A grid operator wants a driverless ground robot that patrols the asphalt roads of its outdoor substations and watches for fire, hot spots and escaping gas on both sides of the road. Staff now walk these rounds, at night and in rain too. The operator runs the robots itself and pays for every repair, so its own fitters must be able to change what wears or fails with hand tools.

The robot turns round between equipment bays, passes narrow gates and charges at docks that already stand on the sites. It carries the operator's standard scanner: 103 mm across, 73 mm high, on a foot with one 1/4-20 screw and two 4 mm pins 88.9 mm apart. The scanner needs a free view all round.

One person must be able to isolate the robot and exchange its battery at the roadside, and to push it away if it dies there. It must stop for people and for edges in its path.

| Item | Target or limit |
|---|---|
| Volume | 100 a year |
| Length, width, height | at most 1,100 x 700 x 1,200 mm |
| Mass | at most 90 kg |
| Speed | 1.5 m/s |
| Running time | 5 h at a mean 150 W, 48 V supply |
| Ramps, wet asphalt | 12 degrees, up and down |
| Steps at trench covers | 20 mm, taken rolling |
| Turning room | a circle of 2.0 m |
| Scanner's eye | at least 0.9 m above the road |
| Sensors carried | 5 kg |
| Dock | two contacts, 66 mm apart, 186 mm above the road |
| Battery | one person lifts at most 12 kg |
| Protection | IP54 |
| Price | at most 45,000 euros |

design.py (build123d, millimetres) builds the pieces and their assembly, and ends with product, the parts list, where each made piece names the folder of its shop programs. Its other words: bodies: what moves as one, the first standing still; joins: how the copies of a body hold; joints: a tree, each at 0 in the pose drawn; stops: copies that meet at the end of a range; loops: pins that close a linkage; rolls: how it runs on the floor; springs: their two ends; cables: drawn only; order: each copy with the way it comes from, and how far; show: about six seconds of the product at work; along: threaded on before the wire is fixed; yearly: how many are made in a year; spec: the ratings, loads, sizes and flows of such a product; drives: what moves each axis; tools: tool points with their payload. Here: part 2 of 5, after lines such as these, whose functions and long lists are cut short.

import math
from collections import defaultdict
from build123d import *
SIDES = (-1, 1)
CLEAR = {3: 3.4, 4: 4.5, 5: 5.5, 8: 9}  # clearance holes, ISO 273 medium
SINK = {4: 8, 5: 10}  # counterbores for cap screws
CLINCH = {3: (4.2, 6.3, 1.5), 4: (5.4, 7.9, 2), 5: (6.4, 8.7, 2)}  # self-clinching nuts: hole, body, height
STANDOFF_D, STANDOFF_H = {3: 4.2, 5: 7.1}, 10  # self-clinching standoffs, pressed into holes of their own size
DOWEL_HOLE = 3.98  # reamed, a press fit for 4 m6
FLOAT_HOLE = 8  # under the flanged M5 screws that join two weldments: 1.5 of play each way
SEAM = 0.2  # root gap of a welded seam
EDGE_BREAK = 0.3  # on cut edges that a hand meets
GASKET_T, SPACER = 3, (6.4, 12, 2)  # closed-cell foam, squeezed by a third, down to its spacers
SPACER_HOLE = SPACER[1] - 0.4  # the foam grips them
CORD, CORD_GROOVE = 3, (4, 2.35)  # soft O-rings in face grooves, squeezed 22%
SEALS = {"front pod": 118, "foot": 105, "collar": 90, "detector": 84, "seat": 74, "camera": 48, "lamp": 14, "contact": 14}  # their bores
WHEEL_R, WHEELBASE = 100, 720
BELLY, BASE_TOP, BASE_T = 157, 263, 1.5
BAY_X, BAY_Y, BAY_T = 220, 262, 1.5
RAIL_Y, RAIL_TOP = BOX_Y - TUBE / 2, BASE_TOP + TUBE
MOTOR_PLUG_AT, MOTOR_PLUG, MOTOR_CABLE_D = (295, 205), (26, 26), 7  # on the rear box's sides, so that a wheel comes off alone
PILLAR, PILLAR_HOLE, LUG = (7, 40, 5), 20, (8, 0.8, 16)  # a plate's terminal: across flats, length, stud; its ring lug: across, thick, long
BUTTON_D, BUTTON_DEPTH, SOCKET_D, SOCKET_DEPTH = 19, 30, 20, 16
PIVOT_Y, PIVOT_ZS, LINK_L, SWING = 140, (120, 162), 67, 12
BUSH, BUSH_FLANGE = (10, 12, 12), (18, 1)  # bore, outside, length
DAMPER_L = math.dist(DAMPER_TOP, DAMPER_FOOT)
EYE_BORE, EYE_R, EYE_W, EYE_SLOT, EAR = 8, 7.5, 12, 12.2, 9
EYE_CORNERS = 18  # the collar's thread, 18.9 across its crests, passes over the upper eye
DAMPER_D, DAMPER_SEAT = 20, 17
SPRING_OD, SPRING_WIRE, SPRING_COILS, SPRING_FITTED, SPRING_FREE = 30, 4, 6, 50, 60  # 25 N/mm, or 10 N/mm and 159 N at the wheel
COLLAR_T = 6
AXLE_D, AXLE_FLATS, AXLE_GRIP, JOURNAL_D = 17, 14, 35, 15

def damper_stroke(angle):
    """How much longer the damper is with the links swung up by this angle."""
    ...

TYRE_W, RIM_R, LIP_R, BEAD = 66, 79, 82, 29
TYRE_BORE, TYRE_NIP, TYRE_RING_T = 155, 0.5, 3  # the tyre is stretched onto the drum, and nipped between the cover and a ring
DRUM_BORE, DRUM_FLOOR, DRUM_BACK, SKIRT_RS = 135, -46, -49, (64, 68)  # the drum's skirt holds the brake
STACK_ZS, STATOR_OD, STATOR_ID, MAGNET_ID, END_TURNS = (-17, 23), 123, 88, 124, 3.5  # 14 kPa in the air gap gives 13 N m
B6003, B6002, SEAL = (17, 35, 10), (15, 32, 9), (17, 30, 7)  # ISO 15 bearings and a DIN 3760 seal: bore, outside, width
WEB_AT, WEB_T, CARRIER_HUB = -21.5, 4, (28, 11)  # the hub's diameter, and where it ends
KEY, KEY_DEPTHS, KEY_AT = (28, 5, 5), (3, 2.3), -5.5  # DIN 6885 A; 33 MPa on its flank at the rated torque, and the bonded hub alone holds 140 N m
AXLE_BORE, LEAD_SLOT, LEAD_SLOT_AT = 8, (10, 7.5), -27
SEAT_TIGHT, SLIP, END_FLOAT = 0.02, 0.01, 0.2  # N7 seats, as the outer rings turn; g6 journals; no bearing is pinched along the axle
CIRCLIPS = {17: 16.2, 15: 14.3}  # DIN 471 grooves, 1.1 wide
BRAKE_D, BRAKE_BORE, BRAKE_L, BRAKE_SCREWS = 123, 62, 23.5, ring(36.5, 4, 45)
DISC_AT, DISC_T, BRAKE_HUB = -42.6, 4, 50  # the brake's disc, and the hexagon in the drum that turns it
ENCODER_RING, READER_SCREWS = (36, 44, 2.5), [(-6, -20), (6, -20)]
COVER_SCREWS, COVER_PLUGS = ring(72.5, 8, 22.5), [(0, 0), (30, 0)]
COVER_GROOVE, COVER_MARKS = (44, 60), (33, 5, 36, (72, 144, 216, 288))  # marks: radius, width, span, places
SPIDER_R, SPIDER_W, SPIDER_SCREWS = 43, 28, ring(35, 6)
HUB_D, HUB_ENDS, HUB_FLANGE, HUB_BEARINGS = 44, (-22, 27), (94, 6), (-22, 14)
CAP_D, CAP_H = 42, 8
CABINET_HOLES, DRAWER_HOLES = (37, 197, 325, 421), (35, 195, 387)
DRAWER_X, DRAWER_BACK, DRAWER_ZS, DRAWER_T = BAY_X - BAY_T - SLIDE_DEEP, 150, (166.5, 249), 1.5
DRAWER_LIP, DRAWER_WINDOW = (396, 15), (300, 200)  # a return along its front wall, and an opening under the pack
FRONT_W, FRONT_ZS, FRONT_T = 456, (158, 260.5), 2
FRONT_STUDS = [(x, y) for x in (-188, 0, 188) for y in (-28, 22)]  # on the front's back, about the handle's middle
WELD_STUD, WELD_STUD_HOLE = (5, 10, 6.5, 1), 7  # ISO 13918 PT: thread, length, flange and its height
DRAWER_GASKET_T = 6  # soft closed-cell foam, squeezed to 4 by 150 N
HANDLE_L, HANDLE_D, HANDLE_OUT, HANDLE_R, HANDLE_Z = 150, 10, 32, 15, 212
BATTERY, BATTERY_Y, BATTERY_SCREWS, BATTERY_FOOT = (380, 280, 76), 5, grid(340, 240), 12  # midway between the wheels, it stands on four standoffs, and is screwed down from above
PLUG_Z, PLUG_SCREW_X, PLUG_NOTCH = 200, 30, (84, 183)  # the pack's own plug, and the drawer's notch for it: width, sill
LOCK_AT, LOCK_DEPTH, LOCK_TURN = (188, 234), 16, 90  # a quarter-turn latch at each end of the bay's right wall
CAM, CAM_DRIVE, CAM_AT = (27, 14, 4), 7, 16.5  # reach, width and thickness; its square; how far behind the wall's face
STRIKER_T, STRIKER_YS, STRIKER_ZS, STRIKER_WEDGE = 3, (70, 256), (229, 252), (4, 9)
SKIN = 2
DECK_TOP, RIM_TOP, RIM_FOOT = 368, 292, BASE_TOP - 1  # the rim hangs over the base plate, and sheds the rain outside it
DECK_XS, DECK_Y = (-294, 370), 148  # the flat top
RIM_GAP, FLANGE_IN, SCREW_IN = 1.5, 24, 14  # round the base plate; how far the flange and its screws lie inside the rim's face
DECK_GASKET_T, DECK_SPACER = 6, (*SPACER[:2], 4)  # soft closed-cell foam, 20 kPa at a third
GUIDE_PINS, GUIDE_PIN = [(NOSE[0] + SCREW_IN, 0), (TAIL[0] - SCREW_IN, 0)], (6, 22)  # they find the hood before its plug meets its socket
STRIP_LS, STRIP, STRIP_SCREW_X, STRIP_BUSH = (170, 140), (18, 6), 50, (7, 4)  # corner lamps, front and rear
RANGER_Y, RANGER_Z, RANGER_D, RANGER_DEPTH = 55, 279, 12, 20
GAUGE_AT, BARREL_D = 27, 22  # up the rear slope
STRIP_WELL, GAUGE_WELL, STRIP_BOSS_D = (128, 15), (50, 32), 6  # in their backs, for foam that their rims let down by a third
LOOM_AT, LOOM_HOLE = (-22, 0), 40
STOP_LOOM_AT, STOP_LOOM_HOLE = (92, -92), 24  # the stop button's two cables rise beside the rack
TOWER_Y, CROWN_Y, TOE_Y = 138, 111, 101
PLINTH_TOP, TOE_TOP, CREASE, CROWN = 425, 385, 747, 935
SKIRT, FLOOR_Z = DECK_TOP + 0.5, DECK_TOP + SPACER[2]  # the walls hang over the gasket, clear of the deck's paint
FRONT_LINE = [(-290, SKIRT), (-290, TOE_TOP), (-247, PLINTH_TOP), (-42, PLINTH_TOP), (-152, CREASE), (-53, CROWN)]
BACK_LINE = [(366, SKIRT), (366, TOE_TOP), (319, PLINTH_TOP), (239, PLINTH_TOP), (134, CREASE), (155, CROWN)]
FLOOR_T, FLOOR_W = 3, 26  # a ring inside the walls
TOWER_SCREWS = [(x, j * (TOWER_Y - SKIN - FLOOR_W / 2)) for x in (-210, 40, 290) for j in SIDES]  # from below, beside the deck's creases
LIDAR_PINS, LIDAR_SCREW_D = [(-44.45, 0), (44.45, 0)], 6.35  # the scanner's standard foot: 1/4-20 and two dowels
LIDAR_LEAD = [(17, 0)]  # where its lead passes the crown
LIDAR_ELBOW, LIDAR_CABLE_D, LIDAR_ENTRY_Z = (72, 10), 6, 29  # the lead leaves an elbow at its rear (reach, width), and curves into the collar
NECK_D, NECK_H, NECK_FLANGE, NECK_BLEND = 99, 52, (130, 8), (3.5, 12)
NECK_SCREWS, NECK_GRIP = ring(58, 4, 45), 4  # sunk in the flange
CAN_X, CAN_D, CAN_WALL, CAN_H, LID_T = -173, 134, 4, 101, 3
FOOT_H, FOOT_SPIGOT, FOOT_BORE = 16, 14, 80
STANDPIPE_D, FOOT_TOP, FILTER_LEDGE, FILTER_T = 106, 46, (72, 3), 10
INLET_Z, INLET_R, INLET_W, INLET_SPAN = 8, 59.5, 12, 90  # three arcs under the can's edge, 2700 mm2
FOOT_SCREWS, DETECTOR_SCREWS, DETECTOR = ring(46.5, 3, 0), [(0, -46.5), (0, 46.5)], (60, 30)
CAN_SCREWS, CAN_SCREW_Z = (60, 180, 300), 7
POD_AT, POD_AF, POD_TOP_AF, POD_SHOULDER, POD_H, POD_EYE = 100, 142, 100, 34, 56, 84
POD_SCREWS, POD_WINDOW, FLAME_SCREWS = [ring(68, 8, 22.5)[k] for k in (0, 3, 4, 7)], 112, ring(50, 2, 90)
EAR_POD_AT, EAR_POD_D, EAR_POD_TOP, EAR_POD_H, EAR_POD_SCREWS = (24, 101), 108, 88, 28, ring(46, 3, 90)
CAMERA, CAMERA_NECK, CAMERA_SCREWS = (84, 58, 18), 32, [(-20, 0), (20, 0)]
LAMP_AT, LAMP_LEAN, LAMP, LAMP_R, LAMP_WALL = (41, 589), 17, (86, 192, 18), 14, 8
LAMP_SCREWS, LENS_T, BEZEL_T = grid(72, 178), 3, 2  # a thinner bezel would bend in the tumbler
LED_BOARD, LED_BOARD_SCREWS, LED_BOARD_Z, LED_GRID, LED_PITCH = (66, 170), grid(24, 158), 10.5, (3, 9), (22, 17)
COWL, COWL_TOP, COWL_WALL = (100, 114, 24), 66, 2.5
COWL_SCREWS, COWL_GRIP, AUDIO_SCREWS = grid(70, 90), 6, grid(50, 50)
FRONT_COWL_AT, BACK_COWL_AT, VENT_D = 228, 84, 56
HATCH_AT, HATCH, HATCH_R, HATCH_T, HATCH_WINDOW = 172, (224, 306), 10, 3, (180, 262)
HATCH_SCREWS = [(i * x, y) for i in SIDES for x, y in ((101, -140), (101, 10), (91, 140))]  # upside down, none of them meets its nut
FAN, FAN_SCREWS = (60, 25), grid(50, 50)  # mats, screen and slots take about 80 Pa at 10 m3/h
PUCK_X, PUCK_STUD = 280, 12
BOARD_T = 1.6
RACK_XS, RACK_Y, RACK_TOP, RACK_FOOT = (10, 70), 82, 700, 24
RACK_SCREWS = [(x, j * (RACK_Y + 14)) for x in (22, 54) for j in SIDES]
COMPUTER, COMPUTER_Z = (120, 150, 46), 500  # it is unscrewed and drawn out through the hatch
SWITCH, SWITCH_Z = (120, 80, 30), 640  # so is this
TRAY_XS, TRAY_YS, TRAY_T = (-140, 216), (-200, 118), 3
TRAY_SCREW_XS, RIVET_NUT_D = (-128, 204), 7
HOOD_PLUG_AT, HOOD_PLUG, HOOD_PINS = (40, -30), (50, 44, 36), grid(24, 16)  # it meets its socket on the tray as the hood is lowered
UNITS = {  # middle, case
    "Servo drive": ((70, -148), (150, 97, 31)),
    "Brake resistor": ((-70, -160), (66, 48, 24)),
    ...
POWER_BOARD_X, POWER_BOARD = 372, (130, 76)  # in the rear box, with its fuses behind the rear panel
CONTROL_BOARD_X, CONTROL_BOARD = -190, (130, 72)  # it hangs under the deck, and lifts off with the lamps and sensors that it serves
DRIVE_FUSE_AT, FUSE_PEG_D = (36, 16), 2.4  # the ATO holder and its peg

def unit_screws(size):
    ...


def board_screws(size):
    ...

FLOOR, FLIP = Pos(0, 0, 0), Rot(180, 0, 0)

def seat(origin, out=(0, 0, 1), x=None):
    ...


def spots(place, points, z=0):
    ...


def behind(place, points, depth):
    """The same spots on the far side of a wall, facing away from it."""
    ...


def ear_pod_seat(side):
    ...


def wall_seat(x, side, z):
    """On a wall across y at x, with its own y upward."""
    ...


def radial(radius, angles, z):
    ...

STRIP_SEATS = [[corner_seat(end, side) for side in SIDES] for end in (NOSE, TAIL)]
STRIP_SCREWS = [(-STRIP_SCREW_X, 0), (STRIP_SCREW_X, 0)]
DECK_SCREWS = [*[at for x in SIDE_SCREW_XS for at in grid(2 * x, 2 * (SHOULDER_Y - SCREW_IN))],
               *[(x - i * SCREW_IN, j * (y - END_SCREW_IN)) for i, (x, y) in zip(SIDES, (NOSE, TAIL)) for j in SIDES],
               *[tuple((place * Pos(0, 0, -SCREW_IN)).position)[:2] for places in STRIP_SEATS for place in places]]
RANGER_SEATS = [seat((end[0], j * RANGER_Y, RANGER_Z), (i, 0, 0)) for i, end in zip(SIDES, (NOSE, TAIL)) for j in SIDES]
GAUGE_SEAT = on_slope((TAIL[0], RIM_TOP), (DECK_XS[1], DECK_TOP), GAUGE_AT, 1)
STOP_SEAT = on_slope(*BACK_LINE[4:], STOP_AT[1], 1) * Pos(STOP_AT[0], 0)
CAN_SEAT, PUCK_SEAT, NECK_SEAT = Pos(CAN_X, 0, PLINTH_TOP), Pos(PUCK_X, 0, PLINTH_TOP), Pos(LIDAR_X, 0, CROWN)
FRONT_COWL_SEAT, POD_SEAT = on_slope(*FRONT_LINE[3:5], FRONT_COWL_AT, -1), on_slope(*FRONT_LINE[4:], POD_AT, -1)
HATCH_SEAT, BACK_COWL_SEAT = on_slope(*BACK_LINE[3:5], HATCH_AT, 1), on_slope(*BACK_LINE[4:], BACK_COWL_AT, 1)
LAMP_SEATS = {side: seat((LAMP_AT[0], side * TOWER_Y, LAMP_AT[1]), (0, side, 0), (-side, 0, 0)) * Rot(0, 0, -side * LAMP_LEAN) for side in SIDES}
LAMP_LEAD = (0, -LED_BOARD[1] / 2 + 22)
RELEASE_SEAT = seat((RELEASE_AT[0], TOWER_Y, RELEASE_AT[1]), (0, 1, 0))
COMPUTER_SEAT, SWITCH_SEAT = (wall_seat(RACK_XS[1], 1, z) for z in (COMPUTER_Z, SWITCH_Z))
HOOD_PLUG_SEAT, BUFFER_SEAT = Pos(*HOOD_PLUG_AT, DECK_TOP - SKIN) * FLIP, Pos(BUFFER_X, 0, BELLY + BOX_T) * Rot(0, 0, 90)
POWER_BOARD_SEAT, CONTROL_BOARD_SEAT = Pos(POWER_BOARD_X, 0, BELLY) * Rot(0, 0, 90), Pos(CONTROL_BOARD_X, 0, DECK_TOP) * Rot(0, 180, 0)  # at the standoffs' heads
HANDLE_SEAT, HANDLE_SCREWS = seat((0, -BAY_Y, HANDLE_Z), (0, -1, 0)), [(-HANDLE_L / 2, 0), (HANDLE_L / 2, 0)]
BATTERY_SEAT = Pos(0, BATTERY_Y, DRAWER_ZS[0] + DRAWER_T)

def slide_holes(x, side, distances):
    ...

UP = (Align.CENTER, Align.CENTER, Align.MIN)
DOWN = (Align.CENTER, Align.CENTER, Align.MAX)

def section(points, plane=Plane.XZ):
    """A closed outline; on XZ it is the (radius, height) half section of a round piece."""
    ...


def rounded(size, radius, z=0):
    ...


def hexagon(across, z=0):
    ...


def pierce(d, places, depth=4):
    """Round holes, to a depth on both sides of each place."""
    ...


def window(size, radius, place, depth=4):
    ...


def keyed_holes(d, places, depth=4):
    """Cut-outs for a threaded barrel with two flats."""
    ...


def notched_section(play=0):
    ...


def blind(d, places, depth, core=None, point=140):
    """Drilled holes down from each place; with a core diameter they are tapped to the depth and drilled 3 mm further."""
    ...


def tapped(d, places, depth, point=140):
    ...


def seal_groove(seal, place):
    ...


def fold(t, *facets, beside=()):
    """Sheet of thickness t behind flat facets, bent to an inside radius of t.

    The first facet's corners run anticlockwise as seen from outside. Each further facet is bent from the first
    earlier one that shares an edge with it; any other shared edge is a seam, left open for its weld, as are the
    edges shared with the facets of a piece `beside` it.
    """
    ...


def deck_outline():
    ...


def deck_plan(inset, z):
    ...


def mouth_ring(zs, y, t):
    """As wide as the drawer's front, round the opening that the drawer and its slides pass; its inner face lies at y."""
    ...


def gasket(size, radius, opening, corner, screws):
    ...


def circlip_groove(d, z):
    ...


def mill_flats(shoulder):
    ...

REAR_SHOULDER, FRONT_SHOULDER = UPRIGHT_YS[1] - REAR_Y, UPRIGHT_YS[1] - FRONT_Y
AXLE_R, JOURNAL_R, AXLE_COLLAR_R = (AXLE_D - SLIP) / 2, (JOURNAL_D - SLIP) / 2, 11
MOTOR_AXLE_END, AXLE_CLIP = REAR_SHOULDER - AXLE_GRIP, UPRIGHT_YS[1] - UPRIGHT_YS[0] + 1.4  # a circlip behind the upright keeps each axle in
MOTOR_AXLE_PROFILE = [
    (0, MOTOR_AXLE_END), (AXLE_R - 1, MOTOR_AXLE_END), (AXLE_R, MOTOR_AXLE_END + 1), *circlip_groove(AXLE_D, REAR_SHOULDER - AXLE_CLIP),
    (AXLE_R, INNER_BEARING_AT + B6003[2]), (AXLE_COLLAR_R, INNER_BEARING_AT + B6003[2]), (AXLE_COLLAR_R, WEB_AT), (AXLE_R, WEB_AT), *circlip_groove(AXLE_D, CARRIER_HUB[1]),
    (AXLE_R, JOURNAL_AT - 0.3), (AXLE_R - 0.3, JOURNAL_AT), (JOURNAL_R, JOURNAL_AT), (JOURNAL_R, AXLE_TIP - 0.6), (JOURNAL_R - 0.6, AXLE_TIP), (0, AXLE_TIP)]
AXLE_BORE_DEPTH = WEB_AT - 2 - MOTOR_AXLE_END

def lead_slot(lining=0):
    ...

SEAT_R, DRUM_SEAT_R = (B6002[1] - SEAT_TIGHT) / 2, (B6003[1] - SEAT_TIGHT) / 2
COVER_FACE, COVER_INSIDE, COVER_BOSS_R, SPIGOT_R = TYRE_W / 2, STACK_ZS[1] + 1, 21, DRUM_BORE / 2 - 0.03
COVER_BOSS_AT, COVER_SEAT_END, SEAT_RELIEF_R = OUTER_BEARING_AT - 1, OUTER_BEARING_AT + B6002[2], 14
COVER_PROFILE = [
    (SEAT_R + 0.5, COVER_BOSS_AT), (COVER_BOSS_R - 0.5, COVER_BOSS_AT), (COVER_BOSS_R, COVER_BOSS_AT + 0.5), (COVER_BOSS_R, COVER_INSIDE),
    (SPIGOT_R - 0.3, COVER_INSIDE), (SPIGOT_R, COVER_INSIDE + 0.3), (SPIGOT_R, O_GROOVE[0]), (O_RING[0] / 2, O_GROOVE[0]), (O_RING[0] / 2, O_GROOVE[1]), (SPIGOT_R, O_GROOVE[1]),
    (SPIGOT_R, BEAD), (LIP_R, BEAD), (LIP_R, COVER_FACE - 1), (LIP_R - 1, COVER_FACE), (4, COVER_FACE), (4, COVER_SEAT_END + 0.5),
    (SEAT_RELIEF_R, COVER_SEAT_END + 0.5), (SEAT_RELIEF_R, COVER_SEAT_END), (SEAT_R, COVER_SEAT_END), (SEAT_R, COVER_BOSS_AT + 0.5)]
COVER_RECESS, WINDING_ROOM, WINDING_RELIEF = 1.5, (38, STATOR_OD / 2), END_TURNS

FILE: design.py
def make_motor_cover():
    radius, width, span, angles = COVER_MARKS
    with BuildPart() as cover:
        revolve(section(COVER_PROFILE), Axis.Z)
        with BuildSketch(Plane.XY.offset(COVER_FACE)):
            Circle(COVER_GROOVE[1])
            Circle(COVER_GROOVE[0], mode=Mode.SUBTRACT)
            for angle in angles:
                SlotArc(CenterArc((0, 0), radius, angle - span / 2, span), width)
        extrude(amount=-COVER_RECESS, mode=Mode.SUBTRACT)
        chamfer(cover.edges(Select.LAST).group_by(Axis.Z)[-1], EDGE_BREAK)
        pierce(CLEAR[4], spots(FLOOR, COVER_SCREWS, COVER_FACE), 5)
        pierce(8, spots(FLOOR, COVER_PLUGS[1:], COVER_FACE), COVER_FACE - COVER_INSIDE)  # M8: a plug for the leak test; the middle one jacks the cover off
        with BuildSketch(Plane.XY.offset(COVER_INSIDE)):
            Circle(WINDING_ROOM[1])
            Circle(WINDING_ROOM[0], mode=Mode.SUBTRACT)
        extrude(amount=WINDING_RELIEF, mode=Mode.SUBTRACT)
    return cover.part


# ---- Front hub

STUB_END, STUB_CLIP = FRONT_SHOULDER - AXLE_GRIP, HUB_BEARINGS[1] + B6002[2] + END_FLOAT / 2  # the groove gives the other half
STUB_TIP = STUB_CLIP + 3.4
STUB_PROFILE = [
    (0, STUB_END), (AXLE_R - 1, STUB_END), (AXLE_R, STUB_END + 1), *circlip_groove(AXLE_D, FRONT_SHOULDER - AXLE_CLIP),
    (AXLE_R, FRONT_SHOULDER), (10, FRONT_SHOULDER), (10, HUB_BEARINGS[0]),
    (JOURNAL_R, HUB_BEARINGS[0]), *circlip_groove(JOURNAL_D, STUB_CLIP), (JOURNAL_R, STUB_TIP - 0.6), (JOURNAL_R - 0.6, STUB_TIP), (0, STUB_TIP)]


def make_stub_axle():
    with BuildPart() as axle:
        revolve(section(STUB_PROFILE), Axis.Z)
        mill_flats(FRONT_SHOULDER)
    return axle.part


HUB_R, FLANGE_AT = HUB_D / 2 - 0.03, SPIDER_W / 2
HUB_PROFILE = [
    (SEAT_R + 0.5, HUB_ENDS[0]), (HUB_R - 1, HUB_ENDS[0]), (HUB_R, HUB_ENDS[0] + 1), (HUB_R, FLANGE_AT), (HUB_FLANGE[0] / 2, FLANGE_AT),
    (HUB_FLANGE[0] / 2, FLANGE_AT + HUB_FLANGE[1] - 2), (HUB_FLANGE[0] / 2 - 2, FLANGE_AT + HUB_FLANGE[1]), (HUB_R + 6, FLANGE_AT + HUB_FLANGE[1]), (HUB_R, HUB_ENDS[1]),
    (SEAT_R + 0.5, HUB_ENDS[1]), (SEAT_R, HUB_ENDS[1] - 0.5), (SEAT_R, HUB_BEARINGS[1]), (SEAT_RELIEF_R, HUB_BEARINGS[1]),
    (SEAT_RELIEF_R, HUB_BEARINGS[0] + B6002[2]), (SEAT_R, HUB_BEARINGS[0] + B6002[2]), (SEAT_R, HUB_ENDS[0] + 0.5)]


def make_front_hub():
    with BuildPart() as hub:
        revolve(section(HUB_PROFILE), Axis.Z)
        pierce(CLEAR[5], spots(FLOOR, SPIDER_SCREWS, FLANGE_AT), HUB_FLANGE[1])
    return hub.part


CAP_R = SEAT_R + 0.04  # pressed into the hub; a blade under its chamfer levers it out
CAP_SPIGOT, CAP_HOLLOW = 3.8, (27, 3)  # the hollow's diameter, and where it ends
CAP_PROFILE = [
    (CAP_HOLLOW[0] / 2, -CAP_SPIGOT), (CAP_R - 0.4, -CAP_SPIGOT), (CAP_R, 0.4 - CAP_SPIGOT), (CAP_R, 0), (CAP_D / 2 - 2, 0), (CAP_D / 2, 1), (CAP_D / 2, CAP_H - 4), (CAP_D / 2 - 4, CAP_H),
    (0, CAP_H), (0, CAP_HOLLOW[1]), (CAP_HOLLOW[0] / 2, CAP_HOLLOW[1])]


def make_hub_cap():
    with BuildPart() as cap:
        revolve(section(CAP_PROFILE), Axis.Z)
    return cap.part


# ---- Drawer


def make_drawer():
    """Its four corner seams are welded."""
    (low, high), x = DRAWER_ZS, DRAWER_X
    floor = [(-x, -BAY_Y, low), (-x, DRAWER_BACK, low), (x, DRAWER_BACK, low), (x, -BAY_Y, low)]
    walls = [[a, b, (*b[:2], high), (*a[:2], high)] for a, b in zip(floor, floor[1:] + floor[:1])]
    half, deep = DRAWER_LIP[0] / 2, DRAWER_LIP[1]
    lip = [(-half, -BAY_Y, high), (half, -BAY_Y, high), (half, deep - BAY_Y, high), (-half, deep - BAY_Y, high)]
    with BuildPart() as drawer:
        add(fold(DRAWER_T, floor, *walls, lip))
        window(DRAWER_WINDOW, 30, BATTERY_SEAT)
        pierce(WELD_STUD_HOLE, spots(HANDLE_SEAT, FRONT_STUDS))
        pierce(CLEAR[4], [hole for side in SIDES for hole in slide_holes(DRAWER_X, side, DRAWER_HOLES)])
        pierce(STANDOFF_D[5], spots(BATTERY_SEAT, BATTERY_SCREWS))
        pierce(CLEAR[5], spots(HANDLE_SEAT, HANDLE_SCREWS))
        window((PLUG_NOTCH[0], 2 * (high - PLUG_NOTCH[1])), 5, seat((0, DRAWER_BACK, high), (0, 1, 0)))
    return drawer.part


def make_striker():
    """A hook on each side of the drawer. The latch's cam rises into its notch, and draws the drawer onto its gasket over a wedge."""
    (near, far), (low, high), (draw, rise) = STRIKER_YS, STRIKER_ZS, STRIKER_WEDGE
    hook, roof = BAY_Y - CAM_AT + 0.05, LOCK_AT[1] + CAM[1] / 2 + 1
    gate = hook - 2 * CAM[2] - 1
    outline = [(near, low), (gate, low), (gate, roof), (hook, roof), (hook, low + rise), (hook + draw, low), (far, low), (far, high), (near, high)]
    with BuildPart() as striker:
        extrude(section(outline, Plane.YZ.offset(-DRAWER_X)), -STRIKER_T)
    return striker.part


def make_drawer_gasket():
    return mouth_ring(FRONT_ZS, DRAWER_GASKET_T - BAY_Y, DRAWER_GASKET_T)


def make_drawer_front():
    with BuildPart() as front:
        extrude(Pos(0, sum(FRONT_ZS) / 2 - HANDLE_Z) * rounded((FRONT_W, FRONT_ZS[1] - FRONT_ZS[0]), 2), FRONT_T)
        pierce(CLEAR[5], spots(FLOOR, HANDLE_SCREWS))
    return front.part


HANDLE_TAP_DEPTH = 10


def make_handle():
    with BuildPart() as handle:
        with BuildLine(Plane.XZ):
            FilletPolyline((-HANDLE_L / 2, 0), (-HANDLE_L / 2, HANDLE_OUT), (HANDLE_L / 2, HANDLE_OUT), (HANDLE_L / 2, 0), radius=HANDLE_R)
        with BuildSketch():
            with Locations(HANDLE_SCREWS[0]):
                Circle(HANDLE_D / 2)
        sweep()
        tapped(5, behind(FLOOR, HANDLE_SCREWS, 0), HANDLE_TAP_DEPTH, 118)
    return handle.part


# ---- Deck


def deck_facets(k):
    """Slope and rim at the nose (0), left (1), tail (2) or right (3); a side has its two corners too."""
    top = [(DECK_XS[0], -DECK_Y, DECK_TOP), (DECK_XS[1], -DECK_Y, DECK_TOP), (DECK_XS[1], DECK_Y, DECK_TOP), (DECK_XS[0], DECK_Y, DECK_TOP)]
    eave, hem = ([Vector(*p, z) for p in deck_outline()] for z in (RIM_TOP, RIM_FOOT))
    rim = lambda n: [eave[n - 1], eave[n], hem[n], hem[n - 1]]
    slope = [top[k], top[k - 1], eave[2 * k - 1], eave[2 * k]]
    if k % 2:
        return [slope, [top[k - 1], eave[2 * k - 2], eave[2 * k - 1]], [top[k], eave[2 * k], eave[2 * k + 1]], rim(2 * k - 1), rim(2 * k + 1), rim(2 * k)]
    return [slope, rim(2 * k)] if k else [top, slope, rim(0)]


def make_deck():
    with BuildPart() as deck:
        add(fold(SKIN, *deck_facets(0), *deck_facets(2), beside=deck_facets(1) + deck_facets(3)))
        level = Pos(0, 0, DECK_TOP)
        pierce(FLOAT_HOLE, spots(level, TOWER_SCREWS))
        pierce(CLINCH[5][0], spots(level, RACK_SCREWS))
        pierce(CLINCH[4][0], spots(HOOD_PLUG_SEAT, unit_screws(HOOD_PLUG)))
        pierce(STANDOFF_D[3], spots(CONTROL_BOARD_SEAT, board_screws(CONTROL_BOARD)))
        pierce(LOOM_HOLE, spots(level, [LOOM_AT]))
        pierce(STOP_LOOM_HOLE, spots(level, [STOP_LOOM_AT]))
        keyed_holes(BARREL_D, [GAUGE_SEAT])
        pierce(RANGER_D + 0.2, RANGER_SEATS)
    return deck.part


FLANGE_Z, FLANGE_T = BASE_TOP + DECK_SPACER[2], 3


def deck_ring(inset, z, t, screw_hole, pin_hole):
    with BuildPart() as band:
        extrude(deck_plan(inset, z), t)
        extrude(deck_plan(FLANGE_IN, z), t, mode=Mode.SUBTRACT)
        pierce(screw_hole, spots(FLOOR, DECK_SCREWS, z), t)
        pierce(pin_hole, spots(FLOOR, GUIDE_PINS, z), t)
    return band.part


def make_deck_flange():
    """One ring inside the rim, corners and all, welded tight."""
    return deck_ring(SKIN + SEAM / 2, FLANGE_Z, FLANGE_T, CLINCH[5][0], FLOAT_HOLE)


def make_deck_gasket():
    return deck_ring(SKIN + RIM_GAP + 0.5, 0, DECK_GASKET_T, SPACER_HOLE, FLOAT_HOLE)


def make_lamp_gasket():
    with BuildPart() as foam:
        extrude(rounded([size - 1 for size in STRIP_WELL], 3), GASKET_T)
        pierce(STRIP_BOSS_D, spots(FLOOR, STRIP_SCREWS))
        pierce(STRIP_BUSH[0], [FLOOR])
    return foam.part


def make_gauge_gasket():
    with BuildPart() as foam:
        extrude(rounded([size - 1 for size in GAUGE_WELL], 3), GASKET_T)
        pierce(BARREL_D, [FLOOR])
    return foam.part


def deck_side(side):
    with BuildPart() as sheet:
        add(fold(SKIN, *deck_facets(2 + side), beside=deck_facets(0) + deck_facets(2)))
        for places in STRIP_SEATS:
            pierce(CLEAR[3], spots(places[side > 0], STRIP_SCREWS))
            pierce(STRIP_BUSH[0] + 0.4, [places[side > 0]])
    return sheet.part


def make_deck_left():
    return deck_side(-1)


def make_deck_right():
    return deck_side(1)


# ---- Tower weldment


def tower_side(side):
    at = lambda p, y=TOWER_Y: (p[0], side * y, p[1])
    wall = [at((FRONT_LINE[2][0], SKIRT)), at((BACK_LINE[2][0], SKIRT)), *map(at, BACK_LINE[2:5]), *map(at, FRONT_LINE[4:1:-1])]
    head = [at(FRONT_LINE[4]), at(BACK_LINE[4]), at(BACK_LINE[5], CROWN_Y), at(FRONT_LINE[5], CROWN_Y)]
    toes = [[at((line[2][0], SKIRT)), at(line[2]), at(line[1], TOE_Y), at(line[0], TOE_Y)] for line in (FRONT_LINE, BACK_LINE)]
    with BuildPart() as sheet:
        add(fold(SKIN, wall[::-side], head, *toes))
        pierce(CLINCH[4][0], spots(ear_pod_seat(side), EAR_POD_SCREWS))
        pierce(CAMERA_NECK + 14, [ear_pod_seat(side)])
        pierce(CLINCH[3][0], spots(LAMP_SEATS[side], LAMP_SCREWS))
        pierce(10, spots(LAMP_SEATS[side], [LAMP_LEAD]))
        if side > 0:
            keyed_holes(BUTTON_D, [RELEASE_SEAT])
    return sheet.part


def make_tower_left():
    return tower_side(-1)


def make_tower_right():
    return tower_side(1)


WALL_Y, TOP_Y, TOE_IN = TOWER_Y - SKIN - SEAM / 2, CROWN_Y - SKIN - SEAM / 2, TOE_Y - 2.8  # between the side walls


def tower_strip(line):
    """The facets between the side walls, from the deck upward."""
    widths = [(TOE_IN, TOE_IN), (TOE_IN, WALL_Y - 0.7), (WALL_Y, WALL_Y), (WALL_Y, WALL_Y), (WALL_Y, TOP_Y), (TOP_Y, TOP_Y)]
    return [[(a[0], -u, a[1]), (b[0], -v, b[1]), (b[0], v, b[1]), (a[0], u, a[1])] for a, b, (u, v) in zip(line, line[1:], widths)]


FRONT_NUTS = [nut for place, screws in ((CAN_SEAT, FOOT_SCREWS), (FRONT_COWL_SEAT, COWL_SCREWS + AUDIO_SCREWS), (POD_SEAT, POD_SCREWS), (NECK_SEAT, NECK_SCREWS)) for nut in behind(place, screws, SKIN)]
BACK_NUTS = behind(HATCH_SEAT, HATCH_SCREWS, SKIN) + behind(BACK_COWL_SEAT, COWL_SCREWS + AUDIO_SCREWS, SKIN)  # so that all is screwed on from outside


def make_tower_front():
    with BuildPart() as sheet:
        add(fold(SKIN, *tower_strip(FRONT_LINE + [(BACK_LINE[5][0] - SKIN - 0.3, CROWN)])))
        pierce(FILTER_LEDGE[0], [CAN_SEAT])
        pierce(VENT_D, [FRONT_COWL_SEAT])
        pierce(POD_WINDOW, [POD_SEAT])
        pierce(CLINCH[4][0], FRONT_NUTS)
        pierce(LOOM_HOLE, spots(NECK_SEAT, LIDAR_LEAD))
    return sheet.part


def make_tower_back():
    first, *others = tower_strip(BACK_LINE)
    with BuildPart() as sheet:
        add(fold(SKIN, first[::-1], *others))
        pierce(PUCK_STUD + 0.2, [PUCK_SEAT])
        window(HATCH_WINDOW, 12, HATCH_SEAT)
        pierce(VENT_D, [BACK_COWL_SEAT])
        pierce(CLINCH[4][0], BACK_NUTS)
        extrude(STOP_SEAT * notched_section(), 2 * SKIN, both=True, mode=Mode.SUBTRACT)
    return sheet.part


def tower_outline(inset, z):
    edge, mitre = SKIN + inset, 0.4 * inset
    half = [(FRONT_LINE[0][0] + edge, TOE_IN - 1 - mitre), (FRONT_LINE[2][0] + SKIN + mitre, TOWER_Y - edge), (BACK_LINE[2][0] - SKIN - mitre, TOWER_Y - edge), (BACK_LINE[0][0] - edge, TOE_IN - 1 - mitre)]
    return section([(x, -y) for x, y in half] + half[::-1], Plane.XY.offset(z))


def tower_ring(inset, z, t, hole):
    with BuildPart() as band:
        extrude(tower_outline(inset, z), t)
        extrude(tower_outline(FLOOR_W - inset, z), t, mode=Mode.SUBTRACT)
        pierce(hole, spots(FLOOR, TOWER_SCREWS, z))
    return band.part


def make_tower_floor():
    return tower_ring(0, FLOOR_Z, FLOOR_T, CLINCH[5][0])


def corner_plate(line):
    """Squares the plinth's foot where its corner is cut back."""
    end, wall = line[0][0], line[2][0]
    with BuildPart() as plate:
        extrude(section([(end, TOE_Y), (wall, TOWER_Y), (end, TOWER_Y)], Plane.XY), FLOOR_T / 2, both=True)
        fillet(plate.edges().filter_by(Axis.Z), 1)
    return plate.part


def make_toe_plate():
    return corner_plate(FRONT_LINE)


def make_heel_plate():
    return corner_plate(BACK_LINE)


def make_tower_gasket():
    return tower_ring(2, 0, GASKET_T, SPACER_HOLE)


def make_hatch():
    with BuildPart() as hatch:
        extrude(rounded(HATCH, HATCH_R), HATCH_T)
        pierce(CLEAR[4], spots(FLOOR, HATCH_SCREWS))
        pierce(VENT_D, [FLOOR])
        pierce(CLINCH[4][0], spots(FLOOR, FAN_SCREWS + COWL_SCREWS))
    return hatch.part


def make_hatch_gasket():
    return gasket(HATCH, HATCH_R, HATCH_WINDOW, 12, HATCH_SCREWS)


RACK_NUTS = behind(COMPUTER_SEAT, unit_screws(COMPUTER), SKIN) + behind(SWITCH_SEAT, unit_screws(SWITCH), SKIN)


def make_rack():
    (front, back), y, foot = RACK_XS, RACK_Y, DECK_TOP + SKIN
    web = [(back, -y, foot + 6), (back, y, foot + 6), (back, y, RACK_TOP), (back, -y, RACK_TOP)]
    cheeks = [[(back, j * y, foot), (back, j * y, RACK_TOP), (back - RACK_FOOT, j * y, RACK_TOP), (front, j * y, foot + 38), (front, j * y, foot)] for j in SIDES]
    feet = [[(front, j * y, foot), (back, j * y, foot), (back, j * (y + RACK_FOOT), foot), (front, j * (y + RACK_FOOT), foot)] for j in SIDES]
    with BuildPart() as rack:
        add(fold(SKIN, web, *cheeks, *feet))
        pierce(CLEAR[5], spots(FLOOR, RACK_SCREWS, DECK_TOP))
        pierce(CLINCH[4][0], RACK_NUTS)
        window((110, 24), 8, wall_seat(back, 1, DECK_TOP + 32))
    return rack.part


# ---- Fittings on the tower

NECK_BORE, NECK_CEILING, NECK_HOLE, LIDAR_PLUG_D, LIDAR_PIN_DEPTH = 80, NECK_H - 9, 6.8, 16, 7

NECK_PROFILE = [
    (NECK_BORE / 2, 0), (NECK_FLANGE[0] / 2, 0), (NECK_FLANGE[0] / 2, NECK_FLANGE[1] - 1), (NECK_FLANGE[0] / 2 - 1, NECK_FLANGE[1]), (NECK_D / 2 + NECK_BLEND[0], NECK_FLANGE[1]),
    (NECK_D / 2, NECK_FLANGE[1] + NECK_BLEND[1]), (NECK_D / 2, NECK_H - 0.5), (NECK_D / 2 - 0.5, NECK_H), (NECK_HOLE / 2, NECK_H), (NECK_HOLE / 2, NECK_CEILING), (NECK_BORE / 2, NECK_CEILING)]
LIDAR_ENTRY, LEAD_BUSH_L = wall_seat(NECK_D / 2, 1, LIDAR_ENTRY_Z), 10


def make_lidar_collar():
    with BuildPart() as collar:
        revolve(section(NECK_PROFILE), Axis.Z)
        pierce(CLEAR[4], spots(FLOOR, NECK_SCREWS), NECK_FLANGE[1])
        pierce(SINK[4], spots(FLOOR, NECK_SCREWS, NECK_FLANGE[1]), NECK_FLANGE[1] - NECK_GRIP)
        seal_groove("collar", FLIP)
        seal_groove("seat", Pos(0, 0, NECK_H))
        pierce(LIDAR_PLUG_D, [LIDAR_ENTRY], 2 * LEAD_BUSH_L)
        blind(DOWEL_HOLE, spots(FLOOR, LIDAR_PINS, NECK_H), LIDAR_PIN_DEPTH)
    return collar.part


CAN_BORE, SPIGOT_TOP = CAN_D - 2 * CAN_WALL, FOOT_H + FOOT_SPIGOT
FOOT_PROFILE = [
    (FILTER_LEDGE[0] / 2, 0), (CAN_D / 2 - 2, 0), (CAN_D / 2 - 2, FOOT_H), (CAN_BORE / 2 - 0.1, FOOT_H), (CAN_BORE / 2 - 0.1, SPIGOT_TOP - 1), (CAN_BORE / 2 - 1.1, SPIGOT_TOP),
    (STANDPIPE_D / 2, SPIGOT_TOP), (STANDPIPE_D / 2, FOOT_TOP), (FOOT_BORE / 2 + 1, FOOT_TOP), (FOOT_BORE / 2, FOOT_TOP - 1), (FOOT_BORE / 2, FILTER_LEDGE[1]), (FILTER_LEDGE[0] / 2, FILTER_LEDGE[1])]
FOOT_GRIP, FOOT_TAP_DEPTH = 11, 11
INLETS = [angle + 180 / len(CAN_SCREWS) for angle in CAN_SCREWS]


def make_can_foot():
    """The tower's fan draws about 10 m3/h in under the can's edge, 30 up over the standpipe, which rain doesn't climb,
    and down past the gas detector and through the filter. Three lugs between the inlets carry the can."""
    with BuildPart() as foot:
        revolve(section(FOOT_PROFILE), Axis.Z)
        with BuildSketch(Plane.XY.offset(INLET_Z)):
            for angle in INLETS:
                SlotArc(CenterArc((0, 0), INLET_R, angle - INLET_SPAN / 2, INLET_SPAN), INLET_W)
        extrude(amount=SPIGOT_TOP - INLET_Z, mode=Mode.SUBTRACT)
        pierce(CLEAR[4], spots(FLOOR, FOOT_SCREWS), FOOT_TOP)
        pierce(SINK[4], spots(FLOOR, FOOT_SCREWS, FOOT_TOP), FOOT_TOP - FOOT_GRIP)
        tapped(4, spots(FLOOR, DETECTOR_SCREWS, FOOT_TOP), FOOT_TAP_DEPTH)
        seal_groove("foot", FLIP)
        tapped(3, radial(CAN_BORE / 2, CAN_SCREWS, FOOT_H + CAN_SCREW_Z), FOOT_TAP_DEPTH, 118)
    return foot.part


LID_D, CAN_SINK, CAN_BEAD_D = CAN_D - 3, 7, CAN_D + 3
CAN_PROFILE = [(CAN_BORE / 2 + 0.5, 0), (CAN_BEAD_D / 2 - 0.5, 0), (CAN_BEAD_D / 2, 0.5), (CAN_BEAD_D / 2, 1.5), (CAN_D / 2, 3), (CAN_D / 2, CAN_H),
               (LID_D / 2 + 0.2, CAN_H), (LID_D / 2 + 0.2, CAN_H - LID_T), (CAN_BORE / 2, CAN_H - LID_T), (CAN_BORE / 2, 0.5)]


def make_can():
    with BuildPart() as can:
        revolve(section(CAN_PROFILE), Axis.Z)
        with Locations(*radial(CAN_D / 2, CAN_SCREWS, CAN_SCREW_Z)):
            CounterSinkHole(CLEAR[3] / 2, CAN_SINK / 2, 2 * CAN_WALL, 90)
    return can.part


def make_can_lid():
    with BuildPart() as lid:
        Cylinder(LID_D / 2, LID_T, align=UP)
    return lid.part


PILOT, POD_WALL, POD_FLANGE, POD_GRIP, FLAME_AT = 2.8, 3, 5, 11, POD_H - 18  # pilot for a 3.5 tapping screw


def octagon(across, z):
    with BuildSketch(Plane.XY.offset(z)) as sketch:
        RegularPolygon(across / 2, 8, major_radius=False, rotation=22.5)
    return sketch.sketch


def make_front_pod():
    with BuildPart() as pod:
        loft([octagon(POD_AF, 0), octagon(POD_AF - 4, POD_SHOULDER), octagon(POD_TOP_AF, POD_H)], ruled=True)
        extrude(octagon(POD_AF - 4 * POD_WALL, POD_FLANGE), POD_SHOULDER - POD_FLANGE, mode=Mode.SUBTRACT)
        with Locations(*POD_SCREWS):
            Cylinder(6, POD_SHOULDER, align=UP)
        pierce(POD_WINDOW, [FLOOR], FLAME_AT)
        pierce(POD_EYE + 0.6, [FLOOR], POD_H)
        pierce(CLEAR[4], spots(FLOOR, POD_SCREWS), POD_H)
        pierce(SINK[4], spots(FLOOR, POD_SCREWS, POD_H), POD_H - POD_GRIP)
        pierce(PILOT, spots(FLOOR, FLAME_SCREWS, FLAME_AT), 12)
        seal_groove("front pod", FLIP)
        seal_groove("detector", Pos(0, 0, FLAME_AT) * FLIP)
    return pod.part


EAR_POD_WALL = 5


def make_side_pod():
    with BuildPart() as pod:
        with BuildSketch(Plane.XZ):
            with BuildLine():
                Polyline((EAR_POD_TOP / 2, EAR_POD_H), (0, EAR_POD_H), (0, 0), (EAR_POD_D / 2, 0), (EAR_POD_D / 2, 8))
                TangentArc((EAR_POD_D / 2, 8), (EAR_POD_TOP / 2, EAR_POD_H), tangent=(0, 1))
            make_face()
        revolve(axis=Axis.Z)
        pierce(SEALS["seat"] - 4, [FLOOR], EAR_POD_H - EAR_POD_WALL)
        pierce(CAMERA_NECK + 0.6, [FLOOR], EAR_POD_H)
        pierce(CLEAR[3], spots(FLOOR, CAMERA_SCREWS), EAR_POD_H)
        pierce(CLEAR[4], spots(FLOOR, EAR_POD_SCREWS), EAR_POD_H)
        pierce(SINK[4], spots(FLOOR, EAR_POD_SCREWS, EAR_POD_H), EAR_POD_H - POD_GRIP)
        seal_groove("seat", FLIP)
        seal_groove("camera", Pos(0, 0, EAR_POD_H))
    return pod.part


def cowl_section(inset):
    width, _, height = COWL
    with BuildSketch(Plane.XZ) as sketch:
        Polygon((inset * 1.2 - width / 2, 0), (width / 2 - inset * 1.2, 0), (COWL_TOP / 2 - inset * 0.6, height - inset), (inset * 0.6 - COWL_TOP / 2, height - inset), align=None)
        fillet(sketch.vertices().group_by(Axis.Y)[-1], 16 - inset)
    return sketch.sketch


def make_cowl():
    """Keeps the rain off a loudspeaker, microphone or fan; its slots face down."""
    with BuildPart() as room:
        extrude(cowl_section(COWL_WALL), COWL[1] / 2 - COWL_WALL, both=True)
        with Locations(*COWL_SCREWS):
            Cylinder(6, COWL[2], align=UP, mode=Mode.SUBTRACT)
    with BuildPart() as cowl:
        extrude(cowl_section(0), COWL[1] / 2, both=True)
        add(room.part, mode=Mode.SUBTRACT)
        with Locations((0, -COWL[1] / 2, 12)):
            with GridLocations(8, 0, 7, 1):
                Box(6, 3 * COWL_WALL, 17, mode=Mode.SUBTRACT)
        pierce(CLEAR[4], spots(FLOOR, COWL_SCREWS), COWL[2])
        pierce(SINK[4], spots(FLOOR, COWL_SCREWS, COWL[2]), COWL[2] - COWL_GRIP)
    return cowl.part


LAMP_POCKET = (LAMP[0] - 2 * LAMP_WALL, LAMP[1] - 2 * LAMP_WALL)


def make_lamp_housing():
    with BuildPart() as housing:
        extrude(rounded(LAMP, LAMP_R), LAMP[2])
        extrude(rounded(LAMP_POCKET, LAMP_R - LAMP_WALL, 2.5), LAMP[2], mode=Mode.SUBTRACT)
        with Locations(*LED_BOARD_SCREWS):
            Cylinder(3.5, LED_BOARD_Z, align=UP)
        pierce(2.3, spots(FLOOR, LED_BOARD_SCREWS, LED_BOARD_Z), 8.5)
        pierce(CLEAR[3], spots(FLOOR, LAMP_SCREWS), LAMP[2])
        with Locations(LAMP_LEAD):
            Cylinder(4.7, SKIN + 2, align=DOWN)  # a bush for the lead, through the tower's wall
            Cylinder(SEALS["lamp"] / 2 + 5.5, 4.5, align=UP)
        pierce(5.5, spots(FLOOR, [LAMP_LEAD]), 5)
        seal_groove("lamp", Pos(*LAMP_LEAD) * FLIP)
    return housing.part


def make_lamp_lens():
    with BuildPart() as lens:
        extrude(rounded(LAMP, LAMP_R), LENS_T)
        pierce(CLEAR[3], spots(FLOOR, LAMP_SCREWS))
    return lens.part


def make_lamp_bezel():
    with BuildPart() as bezel:
        extrude(rounded(LAMP, LAMP_R), BEZEL_T)
        window((LAMP[0] - 10, LAMP[1] - 10), LAMP_R + 4, FLOOR)
        pierce(CLEAR[3], spots(FLOOR, LAMP_SCREWS))
    return bezel.part


# ---- Electronics


def bare_board(size, screws, radius=2):
    with BuildPart() as board:
        extrude(rounded(size, radius), BOARD_T)
        pierce(3.2, spots(FLOOR, screws))
    return board.part


def make_led_board():
    return bare_board(LED_BOARD, LED_BOARD_SCREWS, 5)


def make_power_board():
    with BuildPart() as board:
        add(bare_board(POWER_BOARD, board_screws(POWER_BOARD)))
        pierce(FUSE_PEG_D, [Pos(*DRIVE_FUSE_AT)])
    return board.part


def make_control_board():
    return bare_board(CONTROL_BOARD, board_screws(CONTROL_BOARD))


TRAY_SCREWS = [(x, j * RAIL_Y) for x in TRAY_SCREW_XS for j in SIDES]
TRAY_NUTS = [(x + u, y + v) for (x, y), size in UNITS.values() for u, v in unit_screws(size)]


def make_tray():
    with BuildPart() as tray:
        extrude(Pos(sum(TRAY_XS) / 2, sum(TRAY_YS) / 2) * rounded((TRAY_XS[1] - TRAY_XS[0], TRAY_YS[1] - TRAY_YS[0]), 8), TRAY_T)
        pierce(FLOAT_HOLE, spots(FLOOR, TRAY_SCREWS))
        pierce(CLINCH[4][0], spots(FLOOR, TRAY_NUTS))
    return tray.part


# ---- Standard parts


def shank(d, length):
    return [(0, -length), (0.38 * d, -length), (d / 2, 0.12 * d - length)]


def make_cap_screw(d, length):  # ISO 4762
    head, key = {3: (5.5, 2.5), 4: (7, 3), 5: (8.5, 4), LIDAR_SCREW_D: (9.5, 4.8), 8: (13, 6)}[d]
    with BuildPart() as screw:
        revolve(section([*shank(d, length), (d / 2, 0), (head / 2, 0), (head / 2, 0.9 * d), (head / 2 - 0.1 * d, d), (0, d)]), Axis.Z)
        extrude(hexagon(key, d), -0.55 * d, mode=Mode.SUBTRACT)
    return screw.part


def make_button_screw(d, length, flange=0):  # ISO 7380
    head, key = {3: (5.7, 2), 4: (7.6, 2.5), 5: (9.5, 3), 8: (14, 5)}[d]
    height = 0.55 * d
    with BuildPart() as screw:
        with BuildSketch(Plane.XZ):
            with BuildLine():
                Polyline((0.22 * head, height), (0, height), *shank(d, length), (d / 2, 0), (head / 2, 0), (head / 2, 0.15 * height))
                RadiusArc((head / 2, 0.15 * height), (0.22 * head, height), -0.6 * head)
            make_face()
        revolve(axis=Axis.Z)
        if flange:
            Cylinder(flange / 2, 1, align=UP)
        extrude(hexagon(key, height), -0.6 * height, mode=Mode.SUBTRACT)
    return screw.part


def make_countersunk_screw(d, length):  # ISO 10642
    with BuildPart() as screw:
        revolve(section([*shank(d, length), (d / 2, -0.62 * d), (1.12 * d, 0), (0, 0)]), Axis.Z)
        extrude(hexagon(2), -0.4 * d, mode=Mode.SUBTRACT)
    return screw.part


def make_set_screw(d, length):  # ISO 4026
    with BuildPart() as screw:
        revolve(section([*shank(d, length), (d / 2, 0), (0, 0)]), Axis.Z)
        extrude(hexagon(d / 2), -2, mode=Mode.SUBTRACT)
    return screw.part


def make_tapping_screw(d, length):  # ISO 7049
    head, height = {2.9: (5.5, 2.4), 3.5: (6.6, 2.9)}[d]
    with BuildPart() as screw:
        revolve(section([(0, -length), (0.1 * d, -length), (d / 2, 0.8 * d - length), (d / 2, 0), (head / 2, 0), (head / 2, 0.55 * height), (0.33 * head, height), (0, height)]), Axis.Z)
        with Locations((0, 0, height)):
            with PolarLocations(0, 2, angular_range=180):
                Box(d, 0.7, height, mode=Mode.SUBTRACT)
    return screw.part


SHOULDER_SCREWS = {10: (8, 13, 6.25, 2.8, 16, 7, 5), 8: (6, 11, 4.58, 2.6, 13, 5.5, 4)}  # thread and its length, neck and its length, head and its height, key


def make_shoulder_screw(d, length):  # ISO 7379
    m, thread, neck, relief, head, height, key = SHOULDER_SCREWS[d]
    r, top = d / 2 - 0.02, length + height
    with BuildPart() as screw:
        revolve(section([*shank(m, thread), (m / 2, -relief), (neck / 2, -relief), (neck / 2, 0), (r, 0), (r, length), (head / 2, length), (head / 2, top - 0.6), (head / 2 - 0.6, top), (0, top)]), Axis.Z)
        extrude(hexagon(key, top), -0.6 * height, mode=Mode.SUBTRACT)
    return screw.part


def make_nut(d, across, height, flange=0):
    with BuildPart() as nut:
        extrude(hexagon(across), height)
        if flange:
            Cylinder(flange / 2, 1.2, align=UP)
        Hole(d / 2)
    return nut.part


def make_lock_nut(d):  # ISO 7040
    across, hexagon_h, collar, height = {6: (10, 5.2, 9, 7), 8: (13, 6.8, 12.2, 9.2)}[d]
    with BuildPart() as nut:
        extrude(hexagon(across), hexagon_h)
        Cylinder(collar / 2, height, align=UP)
        Hole(d / 2)
    return nut.part


def make_clinch_nut(d):
    hole, body, height = CLINCH[d]
    with BuildPart() as nut:
        revolve(section([(d / 2, -0.9), (hole / 2, -0.9), (hole / 2, 0), (body / 2, 0), (body / 2, height), (d / 2, height)]), Axis.Z)
    return nut.part


def make_sleeve(bore, outside, length):
    with BuildPart() as sleeve:
        Cylinder(outside / 2, length, align=UP)
        Hole(bore / 2)
    return sleeve.part


def make_rivet_nut():
    with BuildPart() as nut:
        revolve(section([(2.5, -12), (3.1, -12), (3.49, -11.6), (3.49, 0), (5, 0), (5, 1), (2.8, 1), (2.8, -6.5), (2.5, -6.5)]), Axis.Z)
    return nut.part


def make_dowel(d, length):  # ISO 2338
    with BuildPart() as dowel:
        Cylinder(d / 2, length, align=UP)
        chamfer(dowel.edges().filter_by(GeomType.CIRCLE), 0.4)
    return dowel.part


def make_key():
    with BuildPart() as key:
        with BuildSketch():
            SlotOverall(KEY[0], KEY[1])
        extrude(amount=KEY[2])
    return key.part


def make_circlip(d):  # DIN 471
    inner = CIRCLIPS[d] / 2
    with BuildPart() as clip:
        with BuildSketch():
            with Locations((0, 0.45)):
                Circle(inner + 1.8)
            Rectangle(10, inner + 3.6, align=(Align.CENTER, Align.MAX))
            Circle(inner + 3.6, mode=Mode.INTERSECT)
            Circle(inner, mode=Mode.SUBTRACT)
            Rectangle(3.3, 2 * inner, align=(Align.CENTER, Align.MAX), mode=Mode.SUBTRACT)
            with Locations((-3.3, -inner - 1.2), (3.3, -inner - 1.2)):
                Circle(0.85, mode=Mode.SUBTRACT)
        extrude(amount=1)
    return clip.part


def make_bush():
    (bore, outside, length), (flange, t) = BUSH, BUSH_FLANGE
    with BuildPart() as bush:
        revolve(section([(bore / 2, t), (bore / 2, t - length), (outside / 2 - 0.5, t - length), (outside / 2, t - length + 0.8), (outside / 2, 0), (flange / 2, 0), (flange / 2, t)]), Axis.Z)
    return bush.part


def make_inner_ring(size):
    return make_sleeve(size[0], size[0] + 0.32 * (size[1] - size[0]), size[2])


def make_outer_ring(size):
    bore, outside, width = size
    inner, race = bore / 2 + 0.16 * (outside - bore) + 0.05, outside / 2 - 0.14 * (outside - bore)
    with BuildPart() as outer:
        revolve(section([(inner, 0.3), (race, 0.3), (race, 0), (outside / 2, 0), (outside / 2, width), (race, width), (race, width - 0.3), (inner, width - 0.3)]), Axis.Z)
    return outer.part


def make_shaft_seal():
    r, outer, w = SEAL[0] / 2, SEAL[1] / 2, SEAL[2]
    with BuildPart() as seal:
        revolve(section([(r + 1.5, 0), (outer - 0.4, 0), (outer, 0.7), (outer, w - 0.7), (outer - 0.4, w), (outer - 1.7, w), (outer - 1.7, 2), (r + 2.5, 2), (r + 2.5, w - 0.4), (r + 1.5, w - 0.4), (r, w - 2), (r + 1.5, 2)]), Axis.Z)
    return seal.part


def make_o_ring(bore, cord=CORD):
    with BuildPart() as seal:
        Torus((bore + cord) / 2, cord / 2)
    return seal.part


def make_grommet(hole, bore, panel):
    with BuildPart() as grommet:
        r, lip = hole / 2, hole / 2 + 2
        revolve(section([(bore / 2, 2), (lip - 1, 2), (lip, 1), (lip, 0), (r, 0), (r, -panel), (lip, -panel), (lip, -panel - 1), (lip - 1, -panel - 2), (bore / 2, -panel - 2)]), Axis.Z)
    return grommet.part


def make_loom_seal(hole, ds, places):
    """It grips each cable in a hole of its own, so the fan draws no air from the chassis."""
    with BuildPart() as seal:
        add(make_grommet(hole, hole - 8, SKIN))
        with Locations((0, 0, -SKIN - 2)):
            Cylinder(hole / 2 - 3, 10, align=UP)
        for name, d in ds.items():
            pierce(d, [Pos(*places[name])], 10)
    return seal.part


def make_guide_pin():
    (d, length), tip, head = GUIDE_PIN, 5, (9, 1.5)
    with BuildPart() as pin:
        revolve(section([(0, -head[1]), (head[0] / 2, -head[1]), (head[0] / 2, 0), (d / 2, 0), (d / 2, length - tip), (0.5, length), (0, length)]), Axis.Z)
    return pin.part


def make_weld_stud():
    d, length, flange, height = WELD_STUD
    with BuildPart() as stud:
        Cylinder(d / 2, length, align=UP)
        chamfer(stud.edges().group_by(Axis.Z)[-1], 0.5)
        Cylinder(flange / 2, height, align=UP)
    return stud.part


def make_pillar():
    across, length, stud = PILLAR
    with BuildPart() as pillar:
        extrude(hexagon(across), length)
        Cylinder(2, stud, align=DOWN)
        pierce(4, [Pos(0, 0, length)], 10)
    return pillar.part


LUG_BARREL = 5


def make_ring_lug():  # DIN 46237, crimped to its lead, which leaves along y
    d, t, length = LUG
    with BuildPart() as lug:
        Cylinder(d / 2, t, align=UP)
        Box(LUG_BARREL - 1, length / 2, t, align=(Align.CENTER, Align.MIN, Align.MIN))
        with Locations(seat((0, length, LUG_BARREL / 2), (0, 1, 0))):
            Cylinder(LUG_BARREL / 2, length / 2 + 1, align=DOWN)
        Hole(2.15)
    return lug.part


def make_potting():
    """Resin fills the axle's bore and slot, seals the motor and grips the leads; it is drawn as a lining round them."""
    lining, end = (AXLE_BORE - MOTOR_CABLE_D - 0.1) / 2, Pos(0, 0, MOTOR_AXLE_END)
    with BuildPart() as resin:
        with Locations(end):
            Cylinder(AXLE_BORE / 2, AXLE_BORE_DEPTH, align=UP)
        extrude(lead_slot(), AXLE_COLLAR_R)
        revolve(section(MOTOR_AXLE_PROFILE), Axis.Z, mode=Mode.INTERSECT)
        pierce(AXLE_BORE - 2 * lining, [end], AXLE_BORE_DEPTH - lining)
        extrude(lead_slot(lining), AXLE_COLLAR_R, mode=Mode.SUBTRACT)
    return resin.part


# ---- Bought units of the running gear

DAMPER_MOUTH, PISTON_D, ROD_D = 36, 14, 8
BUMP_STOP_D, BUMP_STOP_AT = 16, DAMPER_SEAT + 3  # a polyurethane ring on the rod, which the body meets at the end of the swing
BUMP_STOP_L = DAMPER_MOUTH + damper_stroke(SWING) - BUMP_STOP_AT


def damper_eye(z, neck_to):
    with BuildSketch(Plane.YZ) as eye:
        with Locations((0, z)):
            Circle(EYE_R)
        with Locations((0, (z + neck_to) / 2)):
            Rectangle(10, abs(neck_to - z))
        with Locations((0, z)):
            Circle(EYE_BORE / 2, mode=Mode.SUBTRACT)
    return eye.sketch


def make_damper_rod():
    """Eye, spring seat, rod and piston; z runs from the lower eye to the upper."""
    piston = DAMPER_MOUTH + 3 + damper_stroke(-SWING)
    r, seat_r, bore_r = ROD_D / 2, SPRING_OD / 2, SPRING_OD / 2 - SPRING_WIRE - 0.3
    with BuildPart() as rod:
        revolve(section([(0, DAMPER_SEAT - 4), (seat_r, DAMPER_SEAT - 4), (seat_r, DAMPER_SEAT), (bore_r, DAMPER_SEAT), (bore_r, BUMP_STOP_AT), (r, BUMP_STOP_AT),
                         (r, piston), (PISTON_D / 2, piston), (PISTON_D / 2, piston + 4), (0, piston + 4)]), Axis.Z)
        extrude(damper_eye(0, DAMPER_SEAT), EYE_W / 2, both=True)
    return rod.part


def make_damper_body():
    top, r = DAMPER_SEAT + SPRING_FITTED + COLLAR_T + 0.5, DAMPER_D / 2
    with BuildPart() as upper_eye:
        extrude(damper_eye(DAMPER_L, top - 1), EYE_W / 2, both=True)
        Cylinder(EYE_CORNERS / 2, 2 * DAMPER_L, align=UP, mode=Mode.INTERSECT)
    with BuildPart() as body:
        revolve(section([(ROD_D / 2 + 0.03, DAMPER_MOUTH), (r, DAMPER_MOUTH), (r, top), (0, top), (0, top - 6), (PISTON_D / 2 + 0.03, top - 6),
                         (PISTON_D / 2 + 0.03, DAMPER_MOUTH + 3), (ROD_D / 2 + 0.03, DAMPER_MOUTH + 3)]), Axis.Z)
        add(upper_eye.part)
    return body.part


def make_tyre():
    half, bead = TYRE_W / 2, BEAD + TYRE_NIP
    with BuildPart() as tyre:
        with BuildSketch(Plane.XZ) as profile:
            Polygon((TYRE_BORE / 2, -bead), (LIP_R + 0.2, -bead), (LIP_R + 2, -half), (WHEEL_R, -half), (WHEEL_R, half), (LIP_R + 2, half), (LIP_R + 0.2, bead), (TYRE_BORE / 2, bead), align=None)
            fillet(profile.vertices().group_by(Axis.X)[-1], 11)
            with Locations((WHEEL_R, -11), (WHEEL_R, 11)):
                Rectangle(4, 2.5, mode=Mode.SUBTRACT)
        revolve(axis=Axis.Z)
        with Locations((0, 0, -half + 4), (0, 0, half - 4)):
            with PolarLocations(WHEEL_R, 40, 4.5):
                Box(10, 3, 12, mode=Mode.SUBTRACT)  # shoulder blocks
    return tyre.part


SLOTS, POLES, STACK = 27, 30, STACK_ZS[1] - STACK_ZS[0]
TERMINALS_AT = (0, STATOR_ID / 2 - 7, STACK_ZS[1] - 7)


def make_stator_stack():
    with BuildPart() as stack:
        with BuildSketch(Plane.XY.offset(STACK_ZS[0])):
            Circle(STATOR_OD / 2)
            Circle(STATOR_ID / 2, mode=Mode.SUBTRACT)
            with PolarLocations(STATOR_OD / 2, SLOTS):
                Rectangle(3, 2, mode=Mode.SUBTRACT)
        extrude(amount=STACK)
    return stack.part


def make_stator_windings():
    """The end turns, and the block with the Hall sensors and the terminals of phases and thermistor."""
    with BuildPart() as windings:
        with Locations(*[(0, 0, z + j * END_TURNS / 2) for j, z in zip(SIDES, STACK_ZS)]):
            Cylinder(STATOR_OD / 2 - 2, END_TURNS)
        Hole(STATOR_ID / 2 + 3)
        with Locations(*[(0, 0, z + j * END_TURNS) for j, z in zip(SIDES, STACK_ZS)]):
            with PolarLocations((STATOR_OD + STATOR_ID) / 4, SLOTS):
                Box(20, 1.5, 1.5 * END_TURNS, mode=Mode.SUBTRACT)
        with Locations((0, WINDING_ROOM[0] + 1, STACK_ZS[1])):
            Box(24, 11, END_TURNS, align=(Align.CENTER, Align.MIN, Align.MIN))
        with Locations(TERMINALS_AT):
            Box(12, 7.6, 7.3, align=UP)
    return windings.part


def make_magnet_ring():
    with BuildPart() as magnets:
        with BuildSketch(Plane.XY.offset(STACK_ZS[0])):
            Circle(DRUM_BORE / 2 - 0.03)
            Circle(MAGNET_ID / 2, mode=Mode.SUBTRACT)
            with PolarLocations(MAGNET_ID / 2, POLES):
                Rectangle(5, 0.8, mode=Mode.SUBTRACT)
        extrude(amount=STACK)
    return magnets.part


def make_brake_body():
    """Coil, armature and end plate; the disc turns between the last two."""
    r, bore, end, low, high = BRAKE_D / 2, BRAKE_BORE / 2, WEB_AT - BRAKE_L, DISC_AT - 0.1, DISC_AT + DISC_T + 0.1
    with BuildPart() as body:
        revolve(section([(bore, WEB_AT), (bore, high), (r - 4, high), (r - 4, low), (bore, low), (bore, end), (r - 1, end), (r, end + 1), (r, WEB_AT)]), Axis.Z)
        pierce(4, spots(FLOOR, BRAKE_SCREWS, WEB_AT), 9)
    return body.part


def make_brake_discs():
    with BuildPart() as discs:
        with BuildSketch(Plane.XY.offset(DISC_AT)):
            Circle(BRAKE_D / 2 - 5)
            RegularPolygon(BRAKE_HUB / 2 + 0.1, 6, major_radius=False, mode=Mode.SUBTRACT)
        extrude(amount=DISC_T)
    return discs.part


READER = (22, 12, 5.7)


def make_encoder_reader():
    with BuildPart() as reader:
        extrude(Pos(0, READER_SCREWS[0][1]) * rounded(READER, 2, WEB_AT), -READER[2])
        pierce(CLEAR[3], spots(FLOOR, READER_SCREWS, WEB_AT), READER[2])
        pierce(6, spots(FLOOR, READER_SCREWS, WEB_AT - READER[2]), 3.3)
    return reader.part


ROLLER_PIN = 8
